We keep losing orders from landlords and motel chains because we have no plain bathroom faucet for them. I mean the low chrome kind, with two handles and a fixed spout in one unit on a three-hole basin. Plan on 60,000 a year, at no more than $20 each for parts and labour. When one drips, a caretaker should be able to cure it from above with hand tools and cheap parts.

It has to fit basins already out there. The outer holes are 4 in (101.6 mm) apart and 25 to 35 mm across, in a deck 0.8 to 25 mm thick. The level ledge is 50 mm front to back, and the wall can be 40 mm behind the hole line. Supply hoses are 1/2-14 NPSM, and fitters put up to 30 N m on them. Some buyers add a drain with a 3/16 in lift rod through the faucet; for the rest it must look finished without one. The water should leave at least 80 mm in front of the holes and 25 mm above the basin. Nothing may stand over 70 mm high or weigh over 1.4 kg. The outlet takes regular 15/16-27 aerators and gives 4 to 5.7 L/min at 4.1 bar.

From rest, pulling either handle towards you opens it. Full flow comes within a turn and a half, and the setting stays put. Mains run to 8.6 bar, water from 5 to 71 °C. Shutting may take 1.7 N m at most, a forced handle must survive 5.1 N m, and the supply side must hold 34.5 bar without bursting. We're a brass foundry and turning shop with a plating line and some small presses. The foundry sets only one sand core per casting, and our taps need three and a half pitches of room past the last full thread.

# The design

The basin fixes most of the outside. The ledge is 50 mm deep, yet the base must cover holes of up to 35 mm. I make the base 43 mm deep and 144.6 mm long, with round ends centred on the holes. The other hard cases are the 25 mm deck, which uses up shank length, the 0.8 mm deck, where the nut must still find thread, and the 34.5 bar that the supply side must hold under a shut valve.

**One waterway, one core**

The two streams must meet and reach the spout. One way is a pressed cover over a copper tee and two valve bodies. That means a cover tool and at least three brazed tube joints per faucet. The other way is a single brass casting that is both cover and waterway. I take the casting, because fewer pieces and joints suit the $20.

Both valve chambers, the cross passage and the spout passage form one connected hollow, so one sand core makes it. It is held at both valve openings and at the outlet. At 60,000 a year, gravity dies pay for themselves, and they leave a smoother skin to polish than sand moulds do. The sides have 5° of draft and the walls are nominally 3 mm.

The underside is hollow too. Filled in, that hollow would take nearly 40 cm³ more brass, or 0.3 kg at 8.4 g/cm³, and bring the estimated 1.18 kg past the 1.4 kg limit.

The outlet axis stands 91 mm in front of the hole line. A lift rod gets an upright 5.5 mm hole behind the spout, through a boss in a dry pocket, so it needs no seal. A plated ABS plug closes the hole when there is no rod.

**A drip that a caretaker can cure**

Ceramic cartridges would turn lightly, but two must be bought per faucet, and the caretaker needs the matching one. A rubber washer on a brass seat costs little, and we can turn all of the valve's brass parts. I choose the washer. The lip it closes on is a separate screwed-in seat with an 8 mm hexagon through it; a worn lip in the body would have to be recut in place, or the whole faucet replaced.

The seat's narrowest way is its hexagon, 55 mm². Over the 10 mm bore the washer must lift 55 / (π × 10) = 1.8 mm to match it. It is squeezed by 0.4 mm when shut, so the stem has to rise 2.2 mm. A standard 1.75 mm pitch would take about 1.25 turns of the 1.5 allowed. I use a 13 mm stub trapezoidal thread with 3 mm lead, which does it in three quarters of a turn and gives 2.6 mm of clear lift in one. Even then the washer screw's 8 mm head narrows the way to some 40 mm², still ample for 4.5 L/min. Its lead angle is atan(3 / (π × 12)) = 4.5°. A 6 mm lead would be 9°, where greased brass may creep back. At 3 mm the thread should hold its setting, helped by the O-ring's rub.

Both handles must open towards the user from outward rest, so they turn opposite ways. The hot stem has a right-hand thread and the cold one a left-hand thread. The cold bonnet's hexagon has notched corners to keep the pairs apart.

Each stem runs in a bonnet screwed into the body with an M18 × 1 thread. The stem's 16 mm cup passes through the 17 mm thread bore, so the whole valve lifts out upwards. The O-ring has 1.2 mm of room for its 1.5 mm cord, a 20% squeeze.

The weakest stem section in torsion is the 7.5 mm neck round the M4 screw hole. At 5.1 N m it sees 5,100 × 3.75 / 286 = 67 MPa in shear, against roughly 115 MPa at yield for drawn brass.

The same torque would crush the seat washer if only rubber stopped the stem. So the cup's rim reaches 3.4 mm down round the washer and lands on the seat's flat brass flange 0.6 mm past the shut position, when the washer is squeezed by 1 mm, a third of its thickness. Even with friction of only 0.1, the rim presses with 5,100 / (6 × tan(10.2°) + 0.1 × 7.5) = 2,800 N, or 59 MPa on its 47 mm², against about 200 MPa at yield. The cup's 2.5 mm back also bends round its 10.5 mm core: as a plain strip it sees 6 × 2,800 × 2.25 / (π × 10.5 × 2.5²) = 183 MPa, too near yield to settle it. Fully open, the way between rim and lip is 96 mm², more than the bore's 79 mm². The price is wear: a washer that has lost more than 0.6 mm no longer gets its full squeeze, and is due for replacement.

**Handles**

At 1.7 N m, a round 40 mm knob needs 85 N at its rim. A wing reaching 30.8 mm from the axis brings that down to 55 N, and still clears the wall as it swings round. The knobs are zinc die castings, hollow and chromed, which costs less than machining brass. Eighteen fine splines carry the torque and let the fitter point the wing outward; one M4 screw keeps the knob on. A snap-in acrylic button hides the screw. The skirt clears the body by 2 mm when shut, which leaves room for washer wear.

**Through the deck**

Shanks cast with the body would mean long cored legs. Screwed-in shanks could turn when a hose is undone. I turn them from hollow bar and silver braze them into the body before plating. The 16.85 mm spigot sits in a 17 mm socket, with about 6.5 mm of full lap. At 30 N m the braze sees 30,000 / (2π × 8.4² × 6.5) = 10 MPa.

The shank ends 50.8 mm below the deck's top. Under a 25 mm deck, the 1.5 mm washer and 13 mm locknut leave 11.3 mm for the hose. Under a 0.8 mm deck, the locknut's hollow skirt passes over the body's boss and its thread still falls wholly on the shank's. The locknuts are zinc die castings, the mounting washers stamped steel. An EPDM gasket, die cut from 1.5 mm sheet, seals under the rim.

**An aerator that screws home**

A bought insert with strainer, flow regulator and screens sets 4.5 L/min. It sits in a turned brass shell under a 2 mm rubber washer. If the outlet thread ended blind, the shell could jam on the last shallow turns before the washer touched. Our taps would also need 3.5 × 0.94 = 3.3 mm of room, and with 2.7 mm of thread that would put the sealing shoulder 6 mm deep. A usual replacement aerator has about 4.5 mm of thread and a washer standing some 1 mm proud, so it would end 0.5 mm short of that shoulder and leak. I have the thread milled instead, which takes a CNC spindle but needs only a 1 mm relief, 24.2 mm across. With 3.5 mm of thread, the shoulder lies 4.5 mm deep. Our washer is squeezed by 0.3 mm, and the shell stops 0.5 mm short of the shoulder. The shell's thread runs up to its top and holds over 3.4 mm, or 3.6 turns; if it ended 2 mm lower, barely a turn and a half would hold.

**Assembly**

1. Braze the shanks into the machined body, cap them, polish and plate.
2. Screw in the seats with sealant.
3. Fit washer, screw and O-ring to each stem, run it up into its bonnet and add the fibre washer.
4. Tighten the bonnets to 20 N m with the valves open, then pressure test.
5. Shut the valves; fit knobs, screws, buttons and plug.
6. Load the aerator and screw it in. Add gasket, mounting washers and locknuts.

**Check against the brief**

- Volume: dies, bar work and bought standard parts suit 60,000 a year.
- Tap room: met in the body, whose M18 and M14 threads run out into open bores. Missed in the stems' M4 holes, with 2 mm past the thread for 3.5 × 0.7 = 2.45 mm; their thread must be cut from 9.5 to 9 mm, and the screws reach only 6 mm. The bonnets' 3 mm stem thread has 4.5 mm of relief where a tap would need 10.5 mm, so it must be single-pointed or milled.
- Basin: met for hole spacing, holes and deck. The 43 mm base fits the 50 mm ledge. Over a 35 mm hole the gasket laps only 3.2 mm each side and the mounting washer 2.5 mm, so the fitter must centre both.
- Wall: met, 30.8 mm behind the hole line.
- Spout: met, 91 mm reach and 27.2 mm above the basin.
- Height: met, 63.2 mm with the valves open.
- Mass: estimated at 1.18 kg, to be weighed.
- Hoses: met, on 1/2-14 NPSM; at 30 N m the braze sees 10 MPa, against some 100 MPa for sound silver braze, and the spigot's 2.4 mm wall 43 MPa, against roughly 70 MPa at shear yield for brass softened by the torch.
- Lift rod: met, a 4.8 mm rod in a 5.5 mm hole, or the plug.
- Aerator: met. The thread is regular, and a usual replacement's 4.5 + 1 = 5.5 mm of thread and washer reaches the 4.5 mm deep shoulder with 1 mm to spare; a few makes are still to be tried. One with less than 4.8 mm in all would need a thicker washer. The bought insert's fit also needs checking against its supplier's drawing.
- Flow: 4.5 L/min is the insert's rating; to be tested.
- Handles: both open forwards, in one turn; met. Most of the flow comes early in that turn.
- Holding a setting: expected from the 4.5° lead angle; to be tested.
- Shutting torque: estimated at 0.7 N m, to be tested.
- Forced handle: not yet shown, and to be tested. The bending of the cup's back must be worked out with its rim's stiffness, and the back thickened if it yields. The stem's neck bears 5.1 N m, and the cup's rim lands on the seat's brass flange before the washer is squeezed by more than 1 mm. That leaves only 0.6 mm for washer wear.
- Mains pressure and burst: to be tested, the shut washer above all. The shank's wall under its thread sees only about 3.45 × 14.5 / (2 × 1.9) = 13 MPa at 34.5 bar.
- Water to 71 °C: EPDM seals suit it; to be tested over time.
- Repair from above: met. Button, screw, knob and bonnet come off, and washer, O-ring and seat follow.
- Cost: not costed. Metal, machining, brazing, plating, bought parts and assembly must be priced against the $20 before dies are ordered. The single casting, washer valves and zinc knobs serve it.

One matter lies outside the brief. Ordinary CW617N bar and CC754S castings machine well but contain lead, above the 0.25% limit for drinking water in some markets. So the wetted brass has to be in low-lead grades, with 0.2% lead at most. The model still names the ordinary ones; the new grades must be chosen, and the strength sums repeated for them, before release.

design.py (build123d, millimetres) builds the pieces and their assembly, and ends with product, the parts list, where each made piece names the folder of its shop programs. Its other words: bodies: what moves as one, the first standing still; joins: how the copies of a body hold; joints: a tree, each at 0 in the pose drawn; holds_by: the pair that keeps a setting, or hand, or load; stops: copies that meet at the end of a range; order: each copy with the way it comes from, and how far; show: about six seconds of the product at work; stands: false if it is held, hung or bolted down; mounted: what a wall, door or bench holds; yearly: how many are made in a year; spec: the ratings, loads, sizes and flows of such a product.

FILE: design.py
"""Two-handle 4 in centerset basin faucet with compression valves. Heights count from the rim of the body's skirt."""
from functools import cache
from math import acos, cos, exp, hypot, pi, radians, tan

from build123d import *

CENTRES = 101.6
MIDDLE = (0, 0)
HOT, COLD = VALVES = [(-CENTRES / 2, 0), (CENTRES / 2, 0)]

# Threads: major diameter, pitch
PIPE = (20.7, 1.814)  # 1/2-14 NPSM (0.810 to 0.820 in), for faucet supply hoses
OUTLET = (23.8, 0.941)  # 15/16-27, the regular male aerator thread
PORT, BONNET, SCREW = (14, 1), (18, 1), (4, 0.7)

# O-ring: bore, cord
STEM_RING = (7.5, 1.5)  # squeezed by about 20%

# Body, outside; plan sizes hold at the rim
BASE_R, SIDE_DRAFT, EDGE_R = 21.5, 5, 0.8
REACH, NOSE_R, NOSE_Z = 91, 18.1, 35
NOSE = (0, -REACH)
WAIST_ANGLE, ROOT_X, FLARE_R = 7, 17.5, 14
TOP_ROWS = [  # y, height on the middle, height beside the spout, half width of the spout's back
    (25, 19.7, 19.5, 20), (10, 22.3, 20.5, 20), (-5, 27, 21.4, 19), (-20, 33.2, 22.2, 18), (-35, 39.6, 24, 17),
    (-50, 45.8, 30, 16.5), (-65, 50.8, 37.5, 16.5), (-80, 54, 47, 17), (-95, 55.2, 52, 17), (-110, 52.8, 49.5, 17)]
UNDERSIDE = [(-22, 0), (-28.5, 10.5), (-37, 19.5), (-46, 27.3), (-56, 34.2), (-67, 38.5), (-75, 36.6), (-81, NOSE_Z)]  # y, z
PAD_Z = 23  # round pads under the knobs
ROD, PLUG_Z = (0, 5), 22.5  # the plug's level seat runs out at the back, so that it drains

# Body, inside
WALL, CORNER_R, POCKET_Z = 3, 1.5, 7
DRY_W, DRY_Y, DRY_R = 56, -2, 6  # dry pocket round the lift rod hole
SPOUT_FLOOR = [(-21, 6), (-28, 15.2), (-36, 23), (-45, 30.6), (-55, 37.4), (-66, 41.7), (-75, 42.8), (-82, 43)]  # y, z
CHAMBER_R = 16.4
COLLAR_D, COLLAR_Z = 24, 29  # carries the bonnet
BOSS_D, BOSS_Z = 22, -6  # carries the shank, and passes a 25 mm basin hole
LAND_Z, INLET_BORE, INLET_Z, LEAD_IN = 9, 17, 2, 0.5  # the seat's land and the shank's socket
OUTLET_Z, THROAT_D = 39.5, 15  # the aerator's sealing shoulder, near enough to the mouth for replacements
OUTLET_RELIEF, OUTLET_THREAD_Z = 24.2, 38.5  # the thread is milled and runs out in a short relief, so that the aerator screws home on its washer
ROD_HOLE, ROD_SINK, ROD_SPOT = 5.5, 6.3, 8  # an upright guide for a 3/16 in lift rod
GUIDE_W, GUIDE_Z, GUIDE_L = 11, 15.5, 6.5  # the guide's boss under the top, and its length between the spot faces

# Shank, from its shoulder
SHANK_L, SHANK_THREAD_L, SHANK_BORE, SHANK_BORE_L, INLET_D = 46, 44, 14.5, 41, 16
SPIGOT_D, SPIGOT_BORE, SPIGOT_L = INLET_BORE - 0.15, 12, 7.5  # a brazing gap, and a lap of three walls

# Seat, from under its flange
SEAT_D, SEAT_FLANGE, SEAT_LIP, SEAT_L = 16, 2, 3.4, 5.5
SEAT_NECK, SEAT_NECK_L = 12.5, 1.5
LIP_D, LIP_R, SEAT_BORE, SEAT_BORE_L, SEAT_HEX = 12.6, 0.4, 10, 4.2, 8
WASHER_D, WASHER_HOLE, WASHER_T, WASHER_SQUEEZE = 13.8, 4, 3, 0.4

# Stem, from the floor of its cup
STEM_Z = LAND_Z + SEAT_LIP + WASHER_T - WASHER_SQUEEZE
CUP_D, CUP_BORE, CUP_RIM, CUP_BACK = 16, 14, 3.4, 2.5  # the rim lands on the seat's flange 0.6 mm past shut, and saves the washer
STEM_THREAD, LEAD, THREAD_H, FLANK = 13, 3, 1, 15  # stub trapezoid with a lead angle of 4.5 degrees
CREST_PLAY, FLANK_PLAY, THREAD_FROM, THREAD_TO = 0.15, 0.08, 7, 15
STEM_RELIEF, GROOVE_Z = 10.5, 5  # the thread's groove passes this height on the +X side
STEM_D, GROOVE_D, GROOVE_FROM, GROOVE_W = 9.92, 7.6, 21.5, 2  # the O-ring stays in its bore when the cup's rim lands on the seat
NECK_D, RAMP_FROM, NECK_FROM = 7.5, 24.5, 26.5  # the O-ring rolls up the ramp to its groove
SPLINE_FROM, STEM_L = 30.5, 36.5  # neck and ramp let a 32 mm hob run out
TEETH, MODULE, SHIFT, SPLINE_ANGLE = 18, 0.5, -0.2, 25
SPLINE_D, SPLINE_ROOT = MODULE * (TEETH + 2 * SHIFT + 2), MODULE * (TEETH + 2 * SHIFT - 2.5)
SCREW_L, TAP_L, PILOT_L = 8, 9.5, 11.5
TURN = 360
LIFT = LEAD * TURN / 360

# Bonnet, from under its hexagon
RING_D, RING_T, RING_SQUEEZE = 22, 0.8, 0.09  # 1/32 in fibre gasket
BONNET_Z = COLLAR_Z + RING_T - RING_SQUEEZE
BONNET_FOOT = STEM_Z + CUP_BACK + LIFT - BONNET_Z  # the cup meets it when the valve is fully open
BONNET_AF, HEX_H, BONNET_H, BONNET_TOP_D = 22, 7, 12.5, 15
BONNET_NECK, BONNET_NECK_L, PILOT_H, BONNET_BORE = 16.6, 2.6, 0.6, 10
RELIEF_D, RELIEF_FROM, RELIEF_TO, BORE_FROM = 13.6, -0.5, 4, 5
MARK_D, MARK_Z, MARK_W = 23.5, 2.5, 1.5  # notched corners mark the left-hand thread

# Knob, from its rim
KNOB_Z, KNOB_H, KNOB_R, KNOB_BAND = 25, 34, 20, 2.6
RIDGE_R, RIDGE_Z, RIDGE_EDGE_R, DOME_R = 17.7, 31.5, 0.6, 14
FLUTES, FLUTE_R, FLUTE_END_R, FLUTE_ROOT, FLUTE_Z, FLUTE_LEAN = 8, 12, 5, 17.5, 7.5, 6.2
WING_R, WING_TOP_R, WING_Z, WING_ROOT_T, WING_TIP_T, WING_BLEND = 30.8, 28, 28.5, 6, 3.8, 1.5
RECESS_D = 24.6
RECESS_H, RECESS_DRAFT, WINDOW_R, WINDOW_W = 5.5, 2, 10.2, 5
SOCKET_TOP = STEM_Z + STEM_L - KNOB_Z
SOCKET_L, SOCKET_BORE, SOCKET_D, SOCKET_PLAY, SOCKET_DRAFT = 7, 8.3, 10.1, 0.06, 0.09
KNOB_ROOM = [(18.2, 0), (18, 2), (16.1, 6.5), (14, SOCKET_TOP)]  # radius, z
HUB_D, SCREW_HOLE = 13.5, 4.5

# Index button of frosted acrylic, from its face
BUTTON_D, FIELD_D, DIMPLE_PITCH, DIMPLE_H = 23.9, 20, 1.2, 0.1
BUTTON_T, LEGS, LEG_W, LEG_T, LEG_L, FOOT_R = 1.5, 4, 4, 1, 9.5, 11.3  # feet stand between the legs, but none where it is pried
BARB_R, BARB_Z = 12.4, SOCKET_TOP - KNOB_H - 0.5  # catches under the recess's floor
GATE_FLAT = 0.5  # keeps the gate's scar off a moulding's seat; the button is pried out there

# Lift rod plug, from under its head
PLUG_D, PLUG_SIDE, PLUG_H = 7.6, 2.2, 3
PLUG_L, PLUG_SHANK, PRONG_W, PRONG_T = 8.5, 5.4, 2.2, 1  # the prongs are strained by 1.4% on the way in
PRONG_SPREAD, PRONG_BARB, PRONG_PLAY = 0.04, 0.35, 0.2  # the prongs rub on the hole's wall, and their barbs catch under its end

# Aerator, from the mouth of the shell
SHELL_Z, SHELL_D = 26, 22
SHELL_THREAD, SHELL_H, SHELL_TOP_D, SHELL_BORE, LEDGE_D = (8.5, 13), 13, 22.6, 20.1, 21  # the thread runs up to the top
GASKET_D, GASKET_BORE, GASKET_T, GASKET_SQUEEZE = 20.8, 15, 2, 0.3
INSERT_D, INSERT_L, FLANGE_D, FLANGE_T = 19.9, 7.5, 20.9, 2.5  # regular size (M24, 15/16-27) aerator insert
STRAINER_D, STRAINER_H, CELL, CELL_PITCH = 14, 1.5, 1.6, 2
LEDGE_Z = OUTLET_Z - GASKET_T + GASKET_SQUEEZE - FLANGE_T - SHELL_Z

# Mounting
SEAL_INSET, SEAL_T, SEAL_SQUEEZE = 0.8, 1.5, 0.3  # the base gasket lies under the skirt's rim
SEAL_HOLE, SEAL_SLOT = BOSS_D - 0.2, (18, 8)  # it clings to the bosses, and passes a lift rod either way round
DECK = 16  # the locknuts are drawn for this thickness of basin, and clamp 0.8 to 25
MOUNT_D, MOUNT_HOLE, MOUNT_T = 40, 23.2, 1.5  # covers a 35 mm basin hole
NUT_AF, NUT_H, NUT_FLANGE_D, NUT_FLANGE_T = 27, 13, 33, 2.2
NUT_SKIRT_BORE, NUT_SKIRT_H = 23.2, 6  # passes over the body's boss under a thin basin

RIM_Z = SHANK_L - BOSS_Z  # the rim's height above the ends of the shanks
UP = (Align.CENTER, Align.CENTER, Align.MIN)
DOWN = (Align.CENTER, Align.CENTER, Align.MAX)


def tap_drill(thread):
    return round((thread[0] - thread[1]) * 20) / 20


def turned(outline):
    """A solid of revolution about Z from (radius, z) corners."""
    with BuildPart() as part:
        with BuildSketch(Plane.XZ):
            with BuildLine():
                Polyline(outline, close=True)
            make_face()
        revolve(axis=Axis.Z)
    return part.part


def creases(part):
    """The edges at which two faces meet at an angle."""
    sides = {}
    for face in part.faces():
        for edge in face.edges():
            sides.setdefault(edge, []).append(face.normal_at(edge @ 0.5))
    return ShapeList(edge for edge, normals in sides.items() if normals[0].get_angle(normals[-1]) > 25)


def walls(inset=0, spout=True):
    """The drafted sides of base and spout."""
    with BuildPart() as part:
        with BuildSketch() as plan:
            SlotCenterToCenter(CENTRES, 2 * BASE_R)
            if spout:
                with BuildLine():
                    nose = CenterArc(NOSE, NOSE_R, -90, 90 + WAIST_ANGLE)
                    TangentArc(nose @ 1, (ROOT_X, -BASE_R), tangent=nose % 1)
                    Line((ROOT_X, -BASE_R), (0, -BASE_R))
                    mirror(about=Plane.YZ)
                make_face()
                fillet(plan.vertices().filter_by(lambda v: abs(abs(v.X) - ROOT_X) < 0.01), FLARE_R)
            if inset:
                offset(amount=-inset)
        extrude(amount=60, taper=SIDE_DRAFT)
    return part.part


@cache
def crown(inset=0):
    """All that lies under the top, where the spout's back rises out of the base in one surface."""
    with BuildPart() as part:
        for k, (y, middle, beside, half) in enumerate(TOP_ROWS):
            before, after = TOP_ROWS[max(k - 1, 0)], TOP_ROWS[min(k + 1, len(TOP_ROWS) - 1)]
            sink = inset * hypot(1, (after[1] - before[1]) / (after[0] - before[0]))
            line = [(x, beside - sink + (middle - beside) * exp(-(x / (half - inset / 4)) ** 4)) for x in range(-78, 79, 3)]
            with BuildSketch(Plane.XZ.offset(-y)):
                with BuildLine():
                    Spline(line, tangents=[(1, 0), (1, 0)])
                    Polyline(line[0], (line[0][0], -20), (line[-1][0], -20), line[-1])
                make_face()
        loft()
    return part.part


def beneath(line):
    """All that lies under a (y, z) line which runs out level at the nose."""
    with BuildPart() as part:
        with BuildSketch(Plane.YZ):
            with BuildLine():
                Spline(line, tangents=[Vector(line[1]) - Vector(line[0]), (-1, 0)])
                Polyline(line[-1], (-160, line[-1][1]), (-160, -60), (line[0][0], -60), line[0])
            make_face()
        extrude(amount=120, both=True)
    return part.part


def dry_side(grow=0):
    """What lies under the waterway's floor or behind its back wall."""
    with BuildPart() as part:
        with BuildSketch(Plane.XY.offset(POCKET_Z + grow)):
            with Locations((0, DRY_Y - grow)):
                RectangleRounded(DRY_W + 2 * grow, 40, DRY_R + grow, align=(Align.CENTER, Align.MIN))
        extrude(amount=25, taper=3)
        with Locations((0, 0, POCKET_Z + grow)):
            Box(200, 120, 30, align=DOWN)
        fillet(part.edges().filter_by(lambda e: abs(e.center().Z - POCKET_Z - grow) < 0.01 and e.length < 70), 2)
    return part.part


@cache
def body_outside():
    """Top and sides, down to the rim, with the pads and collars."""
    with BuildPart() as part:
        add(walls())
        add(crown(), mode=Mode.INTERSECT)
        fillet(part.faces().filter_by(GeomType.BSPLINE).sort_by(SortBy.AREA)[-1].edges(), EDGE_R)
        side = lambda z: (BASE_R - z * tan(radians(SIDE_DRAFT)), z)
        with Locations(VALVES):
            add(turned([(0, POCKET_Z), side(POCKET_Z), side(PAD_Z), (COLLAR_D / 2 + 1.3, PAD_Z),
                        (COLLAR_D / 2 + 0.3, PAD_Z + 1), (COLLAR_D / 2, COLLAR_Z), (0, COLLAR_Z)]))
    return part.part


@cache
def body_pocket():
    """The hollow underside, with the boss of the lift rod's guide."""
    with BuildPart() as part:
        add(walls(WALL, spout=False))
        add(crown(WALL), mode=Mode.INTERSECT)
        add(dry_side(), mode=Mode.INTERSECT)
        with BuildSketch(Plane.XY.offset(GUIDE_Z)):
            SlotCenterPoint(MIDDLE, ROD, GUIDE_W)
        extrude(amount=PAD_Z - GUIDE_Z, taper=-3, mode=Mode.SUBTRACT)
        fillet(creases(part.part).filter_by_position(Axis.Z, 1, NOSE_Z), CORNER_R)
    return part.part


def body_boss():
    return turned([(0, BOSS_Z), (BOSS_D / 2, BOSS_Z), (BOSS_D / 2 + 0.5, POCKET_Z - 1.5), (BOSS_D / 2 + 2, POCKET_Z), (0, POCKET_Z)])


def chamber():
    """The valve chamber rises into the pad, which keeps the wall even."""
    with BuildPart() as part:
        with Locations((0, 0, POCKET_Z + 2 * WALL)):
            Cone(CHAMBER_R + 0.5, CHAMBER_R, PAD_Z - POCKET_Z - 3 * WALL, align=UP)
        fillet(part.edges().sort_by(Axis.Z)[-1], CORNER_R)
    return part.part


@cache
def waterway():
    """Both valve chambers, the cross passage and the spout's passage."""
    with BuildPart() as part:
        add(walls(WALL))
        add(crown(WALL), mode=Mode.INTERSECT)
        add(beneath(SPOUT_FLOOR), mode=Mode.SUBTRACT)
        add(dry_side(WALL), mode=Mode.SUBTRACT)
        fillet(creases(part.part), CORNER_R)
        with Locations(VALVES):
            add(chamber())
    return part.part


def make_body():
    with BuildPart() as body:
        add(body_outside())
        add(beneath(UNDERSIDE), mode=Mode.SUBTRACT)
        add(body_pocket(), mode=Mode.SUBTRACT)
        add(waterway(), mode=Mode.SUBTRACT)
        with Locations(VALVES):
            add(body_boss())
            bonnet, land, port, inlet = BONNET[0] / 2, tap_drill(BONNET) / 2, PORT[0] / 2, INLET_BORE / 2
            add(turned([(0, COLLAR_Z), (bonnet, COLLAR_Z), (bonnet, LAND_Z + 4), (land, LAND_Z + 4), (land, LAND_Z), (port, LAND_Z),
                        (port, INLET_Z), (inlet, INLET_Z), (inlet, BOSS_Z + LEAD_IN), (inlet + LEAD_IN, BOSS_Z), (0, BOSS_Z)]), mode=Mode.SUBTRACT)
        with Locations(NOSE):
            thread, relief = OUTLET[0] / 2, OUTLET_RELIEF / 2
            add(turned([(0, NOSE_Z), (thread, NOSE_Z), (thread, OUTLET_THREAD_Z), (relief, OUTLET_THREAD_Z), (relief, OUTLET_Z),
                        (THROAT_D / 2, OUTLET_Z), (THROAT_D / 2, OUTLET_Z + 4), (0, OUTLET_Z + 4)]), mode=Mode.SUBTRACT)
        with Locations((*ROD, PLUG_Z)):
            Cylinder(ROD_SPOT / 2, PLUG_H, align=UP, mode=Mode.SUBTRACT)
            CounterSinkHole(ROD_HOLE / 2, ROD_SINK / 2, GUIDE_L, 90)
        with Locations((*ROD, PLUG_Z - GUIDE_L)):
            Cylinder(ROD_SPOT / 2, WALL, align=DOWN, mode=Mode.SUBTRACT)
    return body.part


def shank_spigot():
    spigot = SPIGOT_D / 2
    return [(spigot - LEAD_IN, SPIGOT_L), (spigot, SPIGOT_L - LEAD_IN), (spigot, 0), (PIPE[0] / 2, 0)]


def make_shank():
    with BuildPart() as shank:
        pipe = PIPE[0] / 2
        add(turned([(0, SPIGOT_L), *shank_spigot(), (pipe, 1.4 - SHANK_L), (pipe - 1.4, -SHANK_L), (0, -SHANK_L)]))
        with Locations(Plane.XY.reverse().offset(SHANK_L)):
            CounterSinkHole(SHANK_BORE / 2, INLET_D / 2, SHANK_BORE_L, 60)
            with Locations((0, 0, -SHANK_BORE_L)):
                Cone(0, SHANK_BORE / 2, SHANK_BORE / 2 * tan(radians(20)), align=DOWN, mode=Mode.SUBTRACT)
            Hole(SPIGOT_BORE / 2)
    return shank.part


def make_seat():
    with BuildPart() as seat:
        port, neck, flange, lip, bore = PORT[0] / 2, SEAT_NECK / 2, SEAT_D / 2, LIP_D / 2, SEAT_BORE / 2
        add(turned([(0, -SEAT_L), (port - 0.7, -SEAT_L), (port, 0.7 - SEAT_L), (port, -SEAT_NECK_L), (neck, -SEAT_NECK_L), (neck, 0), (flange, 0),
                    (flange, SEAT_FLANGE), (lip, SEAT_FLANGE), (lip, SEAT_LIP), (bore, SEAT_LIP), (bore, SEAT_LIP - SEAT_BORE_L), (0, SEAT_LIP - SEAT_BORE_L)]))
        fillet(seat.faces().sort_by(Axis.Z)[-1].edges(), LIP_R)
        with BuildSketch():
            RegularPolygon(SEAT_HEX / 2, 6, major_radius=False)  # for an 8 mm hexagon key
        extrude(amount=-SEAT_L, mode=Mode.SUBTRACT)
    return seat.part


def make_seat_washer():
    with BuildPart() as washer:
        Cylinder(WASHER_D / 2, WASHER_T, align=UP)
        Hole(WASHER_HOLE / 2)
    return washer.part


def groove_width(radius, inside):
    """Width of the stem thread's groove at a radius."""
    rise = radius - (STEM_THREAD - THREAD_H) / 2
    return LEAD / 2 + FLANK_PLAY + 2 * tan(radians(FLANK)) * (-rise if inside else rise)


def thread_turn(inside, left):
    """One turn of the groove of the stem's thread, or of the bonnet's."""
    major, minor = STEM_THREAD / 2, STEM_THREAD / 2 - THREAD_H
    floor, mouth = (major + CREST_PLAY, minor - 0.3) if inside else (minor - CREST_PLAY, major + 0.3)
    with BuildPart() as turn:
        with BuildLine():
            Helix(LEAD, LEAD, major, lefthand=left)
        with BuildSketch(Plane.XZ):
            with BuildLine():
                Polyline([(r, side * groove_width(r, inside) / 2) for r, side in ((floor, -1), (mouth, -1), (mouth, 1), (floor, 1))], close=True)
            make_face()
        sweep(is_frenet=True)
    return turn.part


def spline_section(root, tip, play=0):
    """The involute serrations between stem and knob."""
    angle = radians(SPLINE_ANGLE)
    base = MODULE * TEETH / 2 * cos(angle)
    roll = lambda r: acos(min(base / r, 1))
    half = lambda r: r * ((pi / 2 + 2 * SHIFT * tan(angle)) / TEETH + tan(angle) - angle - tan(roll(r)) + roll(r)) + play
    flank = [(root - 0.2, half(root - 0.2)), (base + 0.2, half(base + 0.2)), (tip, half(SPLINE_D / 2))]
    with BuildSketch() as section:
        Circle(root)
        with PolarLocations(0, TEETH):
            Polygon(*((r, -w) for r, w in flank), *flank[::-1], align=None)
    return section.sketch


def stem_outline():
    cup, crest, root, shaft, neck, spline = CUP_D / 2, STEM_THREAD / 2, STEM_RELIEF / 2, STEM_D / 2, NECK_D / 2, SPLINE_D / 2
    return [(spline - 0.5, STEM_L), (spline, STEM_L - 0.5), (spline, SPLINE_FROM), (neck, SPLINE_FROM), (neck, NECK_FROM), (shaft, RAMP_FROM),
            (shaft, GROOVE_FROM + GROOVE_W), (GROOVE_D / 2, GROOVE_FROM + GROOVE_W), (GROOVE_D / 2, GROOVE_FROM), (shaft, GROOVE_FROM),
            (shaft, THREAD_TO), (root, THREAD_TO), (crest, THREAD_TO - 0.8), (crest, THREAD_FROM), (root, THREAD_FROM), (root, CUP_BACK),
            (cup, CUP_BACK), (cup, -CUP_RIM)]


def make_stem(left):
    with BuildPart() as stem:
        add(turned([(0, STEM_L), *stem_outline(), (CUP_BORE / 2, -CUP_RIM), (CUP_BORE / 2, 0), (0, 0)]))
        for z in range(GROOVE_Z, THREAD_TO + 1, LEAD):
            with Locations((0, 0, z)):
                add(thread_turn(False, left), mode=Mode.SUBTRACT)
        with BuildSketch(Plane.XY.offset(SPLINE_FROM)):
            Circle(STEM_D)
            add(spline_section(SPLINE_ROOT / 2, SPLINE_D / 2), mode=Mode.SUBTRACT)
        extrude(amount=STEM_L - SPLINE_FROM, mode=Mode.SUBTRACT)
        pilot = tap_drill(SCREW) / 2
        with Locations(Plane.XY.offset(STEM_L), Plane.XY.reverse()):
            add(turned([(0, 0), (SCREW[0] / 2 + 0.2, 0), (SCREW[0] / 2, -0.35), (SCREW[0] / 2, -TAP_L), (pilot, -TAP_L), (pilot, -PILOT_L), (0, -PILOT_L - 1)]), mode=Mode.SUBTRACT)
    return stem.part


def make_hot_stem():
    return make_stem(left=False)


def make_cold_stem():
    return make_stem(left=True)

def make_bonnet(left):
    with BuildPart() as bonnet:
        thread, neck, flat, top = BONNET[0] / 2, BONNET_NECK / 2, BONNET_AF / 2, BONNET_TOP_D / 2
        nut, relief, bore = STEM_THREAD / 2 - THREAD_H, RELIEF_D / 2, BONNET_BORE / 2
        add(turned([(nut, BONNET_FOOT), (thread - 0.7, BONNET_FOOT), (thread, BONNET_FOOT + 0.7), (thread, -BONNET_NECK_L), (neck, -BONNET_NECK_L),
                    (neck, -PILOT_H), (thread, -PILOT_H), (thread, 0), (flat + 2, 0), (flat + 2, HEX_H - 1.2), (flat - 0.2, HEX_H), (top, HEX_H), (top, BONNET_H - 0.5),
                    (top - 0.5, BONNET_H), (bore, BONNET_H), (bore, BORE_FROM), (nut, RELIEF_TO), (relief, RELIEF_TO), (relief, RELIEF_FROM), (nut, RELIEF_FROM)]))
        with BuildSketch():
            RegularPolygon(flat, 6, major_radius=False)  # for a 22 mm socket
        extrude(amount=-BONNET_FOOT + BONNET_H, both=True, mode=Mode.INTERSECT)
        first = STEM_Z + GROOVE_Z - 1.5 * LEAD - BONNET_Z  # its groove lies half a lead from the stem's
        for k in range(5):
            with Locations((0, 0, first + k * LEAD)):
                add(thread_turn(True, left), mode=Mode.SUBTRACT)
        if left:
            add(turned([(MARK_D / 2, MARK_Z), (MARK_D, MARK_Z), (MARK_D, MARK_Z + MARK_W), (MARK_D / 2, MARK_Z + MARK_W)]), mode=Mode.SUBTRACT)
    return bonnet.part

def make_hot_bonnet():
    return make_bonnet(left=False)


def make_cold_bonnet():
    return make_bonnet(left=True)


def make_bonnet_washer():
    with BuildPart() as ring:
        Cylinder(RING_D / 2, RING_T, align=UP)
        Hole(BONNET[0] / 2 + 0.1)
    return ring.part


def knob_wing():
    with BuildPart() as wing:
        root = FLUTE_ROOT - 3
        with BuildSketch(Plane.XY.offset(KNOB_BAND)):
            Polygon((root, -WING_ROOT_T / 2), (WING_R + 1, -WING_TIP_T / 2), (WING_R + 1, WING_TIP_T / 2), (root, WING_ROOT_T / 2), align=None)
        extrude(amount=KNOB_H, taper=1.3)
        with BuildSketch(Plane.XZ):
            with BuildLine():
                Polyline((root, KNOB_H - 1.3), (root, KNOB_BAND), (WING_R, KNOB_BAND), (WING_TOP_R, WING_Z))
                RadiusArc((WING_TOP_R, WING_Z), (root, KNOB_H - 1.3), -40)
            make_face()
        extrude(amount=WING_ROOT_T, both=True, mode=Mode.INTERSECT)
        fillet(wing.edges().filter_by(lambda e: e.center().X > root + 3 and e.center().Z > KNOB_BAND + 1), 1)
    return wing.part


def knob_flute():
    with BuildPart() as flute:
        with Locations((FLUTE_R, 0, -FLUTE_END_R)):
            Cylinder(FLUTE_R, KNOB_H + FLUTE_END_R, align=UP)
        fillet(flute.edges().sort_by(Axis.Z)[0], FLUTE_END_R)
    return Location((FLUTE_ROOT, 0, FLUTE_Z), (0, -FLUTE_LEAN, 0)) * flute.part


def knob_recess():
    """The button's room, with a window in its floor for each leg."""
    with BuildPart() as recess:
        depth = KNOB_H - SOCKET_TOP
        Cone(RECESS_D / 2 - depth * tan(radians(RECESS_DRAFT)), RECESS_D / 2, depth, align=UP)
        with BuildSketch():
            Rectangle(RECESS_D + 2, RECESS_D + 2, rotation=180 / LEGS)
            with PolarLocations(WINDOW_R, LEGS, 180 / LEGS):
                Rectangle(WINDOW_W, WINDOW_W, align=(Align.MIN, Align.CENTER), mode=Mode.SUBTRACT)
        extrude(amount=depth - RECESS_H, taper=RECESS_DRAFT, mode=Mode.SUBTRACT)
        fillet(recess.edges().filter_by(GeomType.CIRCLE).group_by(Axis.Z)[1], 0.4)
        Cylinder(SCREW_HOLE / 2, depth, align=UP)
    return recess.part


def make_knob():
    with BuildPart() as knob:
        with BuildSketch(Plane.XZ):
            with BuildLine():
                Polyline((RECESS_D / 2, KNOB_H), (0, KNOB_H), (0, 0), (KNOB_R - 0.15, 0), (KNOB_R, KNOB_BAND), (RIDGE_R, RIDGE_Z))
                RadiusArc((RIDGE_R, RIDGE_Z), (RECESS_D / 2, KNOB_H), -DOME_R)
            make_face()
        revolve(axis=Axis.Z)
        with PolarLocations(0, FLUTES, 180 / FLUTES):
            add(knob_flute(), mode=Mode.SUBTRACT)
        fillet(creases(knob.part).filter_by_position(Axis.Z, KNOB_BAND + 0.1, KNOB_H - 0.1), RIDGE_EDGE_R)
        add(knob_wing())
        root = creases(knob.part).filter_by_position(Axis.X, FLUTE_ROOT - 2, KNOB_R).filter_by_position(Axis.Z, KNOB_BAND + 0.1, KNOB_H)
        fillet(root, WING_BLEND)
        hub, hub_z = HUB_D / 2, SOCKET_TOP - SOCKET_L
        with BuildSketch(Plane.XZ) as room:
            with BuildLine():
                Polyline((0, 0), *KNOB_ROOM, (hub + 0.3, SOCKET_TOP), (hub, hub_z), (0, hub_z), close=True)
            make_face()
            fillet(room.vertices().group_by(Axis.Y)[-1], 1)
        revolve(axis=Axis.Z, mode=Mode.SUBTRACT)
        for z, draft in ((hub_z, SOCKET_DRAFT), (SOCKET_TOP, 0)):
            with BuildSketch(Plane.XY.offset(z)):
                add(spline_section(SOCKET_BORE / 2 + draft, SOCKET_D / 2 + draft, SOCKET_PLAY + draft))
        loft(ruled=True, mode=Mode.SUBTRACT)
        with Locations((0, 0, SOCKET_TOP)):
            add(knob_recess(), mode=Mode.SUBTRACT)
    return knob.part


def gate_flat(diameter):
    return Pos(diameter / 2 - GATE_FLAT) * Box(diameter, diameter, diameter, align=(Align.MIN, Align.CENTER, Align.CENTER), mode=Mode.PRIVATE)


def button_sectors(first, count=LEGS):
    """The tapering widths of the button's legs, or of its feet."""
    with BuildPart() as sectors:
        with BuildSketch(Plane.XY.offset(-BUTTON_T)):
            with PolarLocations(BUTTON_D / 2, count, first, count * 360 / LEGS):
                Rectangle(6, LEG_W)
        extrude(amount=BUTTON_T - LEG_L, taper=3)
    return sectors.part


def make_index_button():
    with BuildPart() as button:
        r, top = BUTTON_D / 2, -BUTTON_T
        Cylinder(r + 3, BUTTON_T, align=DOWN)
        add(turned([(r + 1, top), (r + 1, -LEG_L), (r - LEG_T + 0.15, -LEG_L), (r - LEG_T, top)]) & button_sectors(180 / LEGS))
        add(turned([(FOOT_R, top), (FOOT_R - 0.1, -RECESS_H), (FOOT_R - LEG_T, -RECESS_H), (FOOT_R - LEG_T - 0.1, top)]) & button_sectors(360 / LEGS, LEGS - 1))
        fillet(button.faces().filter_by(Plane.XY).sort_by(Axis.Z)[-2].inner_wires().edges(), 0.4)
        add(turned([(0, 0), (r - 0.4, 0), (r - 0.03, -0.3), (r, top), (r + 0.06, BARB_Z + 0.5), (BARB_R, BARB_Z), (BARB_R - 0.02, BARB_Z - 0.3),
                    (r - 0.1, -LEG_L), (0, -LEG_L)]), mode=Mode.INTERSECT)
        add(gate_flat(BUTTON_D), mode=Mode.SUBTRACT)
        rows = round(FIELD_D / DIMPLE_PITCH)
        with Locations([p for p in GridLocations(DIMPLE_PITCH, DIMPLE_PITCH, rows, rows) if p.position.length < FIELD_D / 2 - 0.2]):
            Cone(0.15, DIMPLE_PITCH / 2 - 0.05, DIMPLE_H, align=DOWN, mode=Mode.SUBTRACT)
    return button.part


def make_lift_rod_plug():
    with BuildPart() as plug:
        shank, hole, ledge = PLUG_SHANK / 2, ROD_HOLE / 2, -GUIDE_L - PRONG_PLAY
        add(turned([(shank - PRONG_T, 0), (shank, 0), (hole + PRONG_SPREAD, ledge), (hole + PRONG_BARB, ledge), (hole + PRONG_BARB, ledge - 0.3),
                    (shank - 0.1, -PLUG_L), (shank - PRONG_T + 0.15, -PLUG_L)]))
        with BuildSketch():
            Rectangle(PLUG_D, PRONG_W)
        extrude(amount=-PLUG_L, taper=1, mode=Mode.INTERSECT)
        with BuildSketch(Plane.XZ):
            with BuildLine():
                Polyline((0, PLUG_H), (0, 0), (PLUG_D / 2, 0), (PLUG_D / 2 - 0.05, PLUG_SIDE))
                TangentArc((0, PLUG_H), (PLUG_D / 2 - 0.05, PLUG_SIDE), tangent=(1, 0))
            make_face()
        revolve(axis=Axis.Z)
        fillet(plug.edges().filter_by_position(Axis.Z, PLUG_SIDE - 0.01, PLUG_SIDE + 0.01), 0.4)
        fillet(plug.faces().filter_by(Plane.XY).sort_by(Axis.Z)[-1].inner_wires().edges(), 0.3)
    return plug.part


def shell_outline():
    (low, high), thread, shell, top = SHELL_THREAD, OUTLET[0] / 2, SHELL_D / 2, SHELL_TOP_D / 2
    return [(shell - 0.4, 0), (shell, 0.4), (shell, low - 0.4), (thread, low + 0.5), (thread, high - 0.6), (top, high)]


def make_aerator_shell():
    with BuildPart() as shell:
        add(turned([(0, 0), *shell_outline(), (0, SHELL_H)]))
        with Locations((0, 0, SHELL_H)):
            CounterBoreHole(SHELL_BORE / 2, LEDGE_D / 2, SHELL_H - LEDGE_Z)
    return shell.part


def make_aerator_insert():
    with BuildPart() as insert:
        Cylinder(INSERT_D / 2, INSERT_L, align=DOWN)
        Cylinder(FLANGE_D / 2, FLANGE_T, align=UP)
        with Locations((0, 0, FLANGE_T)):
            Cone(STRAINER_D / 2, STRAINER_D / 4, STRAINER_H, align=UP)
        with BuildSketch():
            with Locations([p for p in HexLocations(CELL_PITCH / 2, 9, 9) if p.position.length < (STRAINER_D - CELL_PITCH) / 2]):
                RegularPolygon(CELL / 2, 6, major_radius=False)
        extrude(amount=INSERT_L, both=True, mode=Mode.SUBTRACT)
    return insert.part


def make_aerator_washer():
    with BuildPart() as washer:
        Cylinder(GASKET_D / 2, GASKET_T, align=UP)
        Hole(GASKET_BORE / 2)
    return washer.part


def make_base_gasket():
    with BuildPart() as gasket:
        with BuildSketch():
            SlotCenterToCenter(CENTRES, 2 * (BASE_R - SEAL_INSET))
            SlotOverall(*SEAL_SLOT, rotation=90, mode=Mode.SUBTRACT)
        extrude(amount=SEAL_T)
        with Locations(VALVES):
            Hole(SEAL_HOLE / 2)
    return gasket.part


def make_mounting_washer():
    with BuildPart() as washer:
        Cylinder(MOUNT_D / 2, MOUNT_T, align=UP)
        Hole(MOUNT_HOLE / 2)
    return washer.part


def make_locknut(bore=PIPE[0]):
    with BuildPart() as nut:
        with BuildSketch() as hexagon:
            RegularPolygon(NUT_AF / 2, 6, major_radius=False)  # for a 27 mm basin wrench
            fillet(hexagon.vertices(), 1.5)
        extrude(amount=NUT_H, taper=1)
        Cone(NUT_FLANGE_D / 2, NUT_FLANGE_D / 2 - 0.1, NUT_FLANGE_T, align=UP)
        fillet(nut.faces().filter_by(Plane.XY).sort_by(Axis.Z)[1].inner_wires()[0].edges(), 0.8)
        skirt = NUT_SKIRT_BORE / 2
        add(turned([(0, 0), (skirt + 0.2, 0), (skirt, NUT_SKIRT_H - 1.2), (PIPE[0] / 2, NUT_SKIRT_H), (0, NUT_SKIRT_H)]), mode=Mode.SUBTRACT)
        Hole(bore / 2)
    return nut.part


def make_screw():
    """ISO 7045 M4 x 8 pan head screw."""
    with BuildPart() as screw:
        add(turned([(0, -SCREW_L), (1.55, -SCREW_L), (2, 0.5 - SCREW_L), (2, 0), (4, 0), (4, 1.4), (3.5, 2.4), (2.45, 3.1), (0, 3.1)]))
        with BuildSketch(Plane.XY.offset(3.1)):
            Rectangle(4.4, 1)
            Rectangle(1, 4.4)
        extrude(amount=-2, mode=Mode.SUBTRACT)
    return screw.part


def make_o_ring(bore, cord):
    with BuildPart() as ring:
        Torus((bore + cord) / 2, cord / 2)
    return ring.part


def at(place, z, turn=(0, 0, 0)):
    return Location((*place, RIM_Z + z), turn)


def both(z, turn=(0, 0, 0)):
    return [at(valve, z, turn) for valve in VALVES]


if __name__ == "__main__":
    shank, seat, seat_washer, bonnet_washer = make_shank(), make_seat(), make_seat_washer(), make_bonnet_washer()
    knob, button, screw, stem_ring = make_knob(), make_index_button(), make_screw(), make_o_ring(*STEM_RING)
    mounting_washer, locknut = make_mounting_washer(), make_locknut()
    deck, over, outward = SEAL_SQUEEZE - SEAL_T, (180, 0, 0), (0, 0, 180)
    assembly = Compound(children=[
        at(MIDDLE, 0) * make_body(),  # Body-1
        *[place * shank for place in both(BOSS_Z)],  # Shank
        *[place * seat for place in both(LAND_Z)],  # Valve seat
        at(HOT, STEM_Z) * make_hot_stem(),  # Hot stem-1
        at(COLD, STEM_Z) * make_cold_stem(),  # Cold stem-1
        *[place * seat_washer for place in both(STEM_Z - WASHER_T)],  # Seat washer
        *[place * screw for place in both(STEM_Z - WASHER_T, over)],  # Washer screw
        *[place * stem_ring for place in both(STEM_Z + GROOVE_FROM + GROOVE_W / 2)],  # Stem O-ring
        at(HOT, BONNET_Z) * make_hot_bonnet(),  # Hot bonnet-1
        at(COLD, BONNET_Z) * make_cold_bonnet(),  # Cold bonnet-1
        *[place * bonnet_washer for place in both(COLLAR_Z - RING_SQUEEZE / 2)],  # Bonnet washer
        at(HOT, KNOB_Z, outward) * knob,  # Knob-1
        at(COLD, KNOB_Z) * knob,  # Knob-2
        *[place * screw for place in both(KNOB_Z + KNOB_H - RECESS_H)],  # Knob screw
        *[place * button for place in both(KNOB_Z + KNOB_H, (0, 0, 90))],  # Index button
        at(ROD, PLUG_Z) * make_lift_rod_plug(),  # Lift rod plug-1
        at(NOSE, SHELL_Z) * make_aerator_shell(),  # Aerator shell-1
        at(NOSE, SHELL_Z + LEDGE_Z) * make_aerator_insert(),  # Aerator insert-1
        at(NOSE, OUTLET_Z - GASKET_T + GASKET_SQUEEZE / 2) * make_aerator_washer(),  # Aerator washer-1
        at(MIDDLE, deck) * make_base_gasket(),  # Base gasket-1
        *[place * mounting_washer for place in both(deck - DECK - MOUNT_T)],  # Mounting washer
        *[place * locknut for place in both(deck - DECK - MOUNT_T, over)],  # Locknut
    ])


def thread(size, male, z0, z1, place=MIDDLE):
    return {"male": male, "d": size[0], "pitch": size[1], "from": [*place, z0], "to": [*place, z1]}


def made(folder, material, finish, *threads):
    return {"folder": folder, "material": material, "finish": finish, **({"threads": list(threads)} if threads else {})}


def valve_steps(side, n, left):
    """A stem gets its washer and O-ring, and is run up into its bonnet."""
    return {"group": f"{side} valve", "steps": [
        {"put": [f"{side} stem-1"]},
        {"put": [f"Seat washer-{n}"], "from": [0, 0, -1], "travel": 10},
        {"put": [f"Washer screw-{n}"], "from": [0, 0, -1], "travel": 15},
        {"put": [f"Stem O-ring-{n}"], "from": [0, 0, 1], "travel": 20},
        {"put": [f"{side} bonnet-1"], "from": [0, 0, 1], "travel": 35, "lead": -LEAD if left else LEAD, "at": [*VALVES[n - 1], 0]},
        {"put": [f"Bonnet washer-{n}"], "from": [0, 0, -1], "travel": 25}]}


def pair(name, way, travel):
    return {"put": [f"{name}-1", f"{name}-2"], "from": [0, 0, way], "travel": travel}


def turning(side, n):
    return [f"{side} stem-1", *(f"{name}-{n}" for name in ("Seat washer", "Washer screw", "Stem O-ring", "Knob", "Knob screw", "Index button"))]


BAR, CAST = "brass CW617N", "brass CC754S"
product = {
    "name": "Two-handle centerset bathroom faucet",
    "yearly": 60000,
    "pieces": {
        "Body": made("body", CAST, "chrome", thread(OUTLET, False, NOSE_Z, OUTLET_THREAD_Z, NOSE),
                     *(thread(BONNET, False, COLLAR_Z, PAD_Z - WALL, valve) for valve in VALVES),
                     *(thread(PORT, False, LAND_Z, INLET_Z, valve) for valve in VALVES)),
        "Shank": made("shank", BAR, "brass", thread(PIPE, True, -SHANK_L, SHANK_THREAD_L - SHANK_L)),
        "Valve seat": made("valve_seat", BAR, "brass", thread(PORT, True, -SEAT_L, -SEAT_NECK_L)),
        "Hot stem": made("hot_stem", BAR, "brass"),
        "Cold stem": made("cold_stem", BAR, "brass"),
        "Hot bonnet": made("hot_bonnet", BAR, "brass", thread(BONNET, True, BONNET_FOOT, -BONNET_NECK_L)),
        "Cold bonnet": made("cold_bonnet", BAR, "brass", thread(BONNET, True, BONNET_FOOT, -BONNET_NECK_L)),
        "Seat washer": made("seat_washer", "rubber EPDM", "black rubber"),
        "Knob": made("knob", "zinc", "chrome"),
        "Index button": made("index_button", "acrylic", "#d6d8da plastic"),
        "Lift rod plug": made("lift_rod_plug", "ABS", "chrome"),
        "Aerator shell": made("aerator_shell", BAR, "chrome", thread(OUTLET, True, *SHELL_THREAD)),
        "Aerator washer": made("aerator_washer", "rubber EPDM", "black rubber"),
        "Base gasket": made("base_gasket", "rubber EPDM", "light grey rubber"),
        "Mounting washer": made("mounting_washer", "steel DC01", "zinc steel"),
        "Locknut": made("locknut", "zinc", "zinc", thread(PIPE, False, NUT_SKIRT_H, NUT_H)),
        "Bonnet washer": {"bought": "fibre gasket 18.2 x 22 x 0.8", "material": "vulcanised fibre", "finish": "#8a3a2a plastic", "grams": 0.2},
        "Stem O-ring": {"bought": "ORING 7.5x1.5", "material": "rubber EPDM"},
        "Aerator insert": {"bought": "aerator insert, regular size, 4.5 L/min, pressure compensating, with strainer and screens",
                           "material": "acetal (POM)", "finish": "light grey plastic", "grams": 2.5},
        "Washer screw": {"bought": "ISO7045 M4x8 with nylon locking patch", "material": "stainless steel 304"},
        "Knob screw": {"bought": "ISO7045 M4x8 with nylon locking patch", "material": "stainless steel 304"},
    },
    "bodies": {"faucet": ["Body-1"], "hot handle": turning("Hot", 1), "cold handle": turning("Cold", 2)},
    "joins": [["Index button-1", "Knob-1", "snap"], ["Index button-2", "Knob-2", "snap"], ["Lift rod plug-1", "Body-1", "snap"],
              *([f"Shank-{n}", "Body-1", "solder"] for n in (1, 2)),  # silver brazed by torch, cadmium-free, before the body is plated
              *([f"Valve seat-{n}", "Body-1", "glue"] for n in (1, 2))],  # thread sealant for drinking water
    "joints": [
        {"name": "hot", "type": "screw", "on": "faucet", "moves": "hot handle", "at": [*HOT, RIM_Z + STEM_Z], "axis": [0, 0, 1], "pitch": LEAD,
         "range": [0, TURN], "holds_by": ["Stem O-ring-1", "Hot bonnet-1"]},
        {"name": "cold", "type": "screw", "on": "faucet", "moves": "cold handle", "at": [*COLD, RIM_Z + STEM_Z], "axis": [0, 0, -1], "pitch": -LEAD,
         "range": [0, TURN], "holds_by": ["Stem O-ring-2", "Cold bonnet-1"]}],
    "stops": [{"joint": "hot", "at": 0, "between": ["Seat washer-1", "Valve seat-1"]}, {"joint": "hot", "at": TURN, "between": ["Hot stem-1", "Hot bonnet-1"]},
              {"joint": "cold", "at": 0, "between": ["Seat washer-2", "Valve seat-2"]}, {"joint": "cold", "at": TURN, "between": ["Cold stem-1", "Cold bonnet-1"]}],
    "order": [
        {"put": ["Body-1"]}, pair("Shank", -1, 20), pair("Valve seat", 1, 35),
        valve_steps("Hot", 1, left=False), {"put": ["@Hot valve"], "from": [0, 0, 1], "travel": 30},
        valve_steps("Cold", 2, left=True), {"put": ["@Cold valve"], "from": [0, 0, 1], "travel": 30},
        pair("Knob", 1, 35), pair("Knob screw", 1, 20), pair("Index button", 1, 15),
        {"put": ["Lift rod plug-1"], "from": [0, 0, 1], "travel": 15},
        {"group": "aerator", "steps": [{"put": ["Aerator shell-1"]}, *({"put": [name], "from": [0, 0, 1], "travel": 15} for name in ("Aerator insert-1", "Aerator washer-1"))]},
        {"put": ["@aerator"], "from": [0, 0, -1], "travel": 20},
        # the basin goes between gasket and washers, and the locknuts draw up against it; it is left out
        {"put": ["Base gasket-1"], "from": [0, 0, -1], "travel": 60}, pair("Mounting washer", -1, 40), pair("Locknut", -1, 40)],
    "show": [{"move": {"cold": TURN}, "seconds": 1.8}, {"move": {"hot": TURN / 2}, "seconds": 1.2}, {"move": {"hot": TURN, "cold": TURN / 4}, "seconds": 1.5},
             {"move": {"hot": 0, "cold": 0}, "seconds": 1.8}],
    "stands": False,
    "mounted": ["Base gasket-1", "Mounting washer-1", "Mounting washer-2"],  # the basin is clamped between the washers and the gasket
    "spec": {
        "mates": [["Shank-1", "NPSM 1/2"], ["Shank-2", "NPSM 1/2"]],
        "celsius": [5, 71],
        "loads": [{"joint": "hot", "newton_metres": 5.1}, {"joint": "cold", "newton_metres": 5.1},  # a forced handle; 1.7 shuts a valve
                  {"in": "Body-1", "bar": 8.6}, *({"in": f"{name}-{n}", "bar": 34.5} for name in ("Shank", "Valve seat") for n in (1, 2))],
        "flows": [{"of": "water", "bar": 8.6, "in": [*valve, 3], "out": [*NOSE, RIM_Z + SHELL_Z + 0.6],
                   "open": {name: TURN}, "shut": {"hot": 0, "cold": 0}, "bore": 1} for name, valve in (("hot", HOT), ("cold", COLD))]},
}
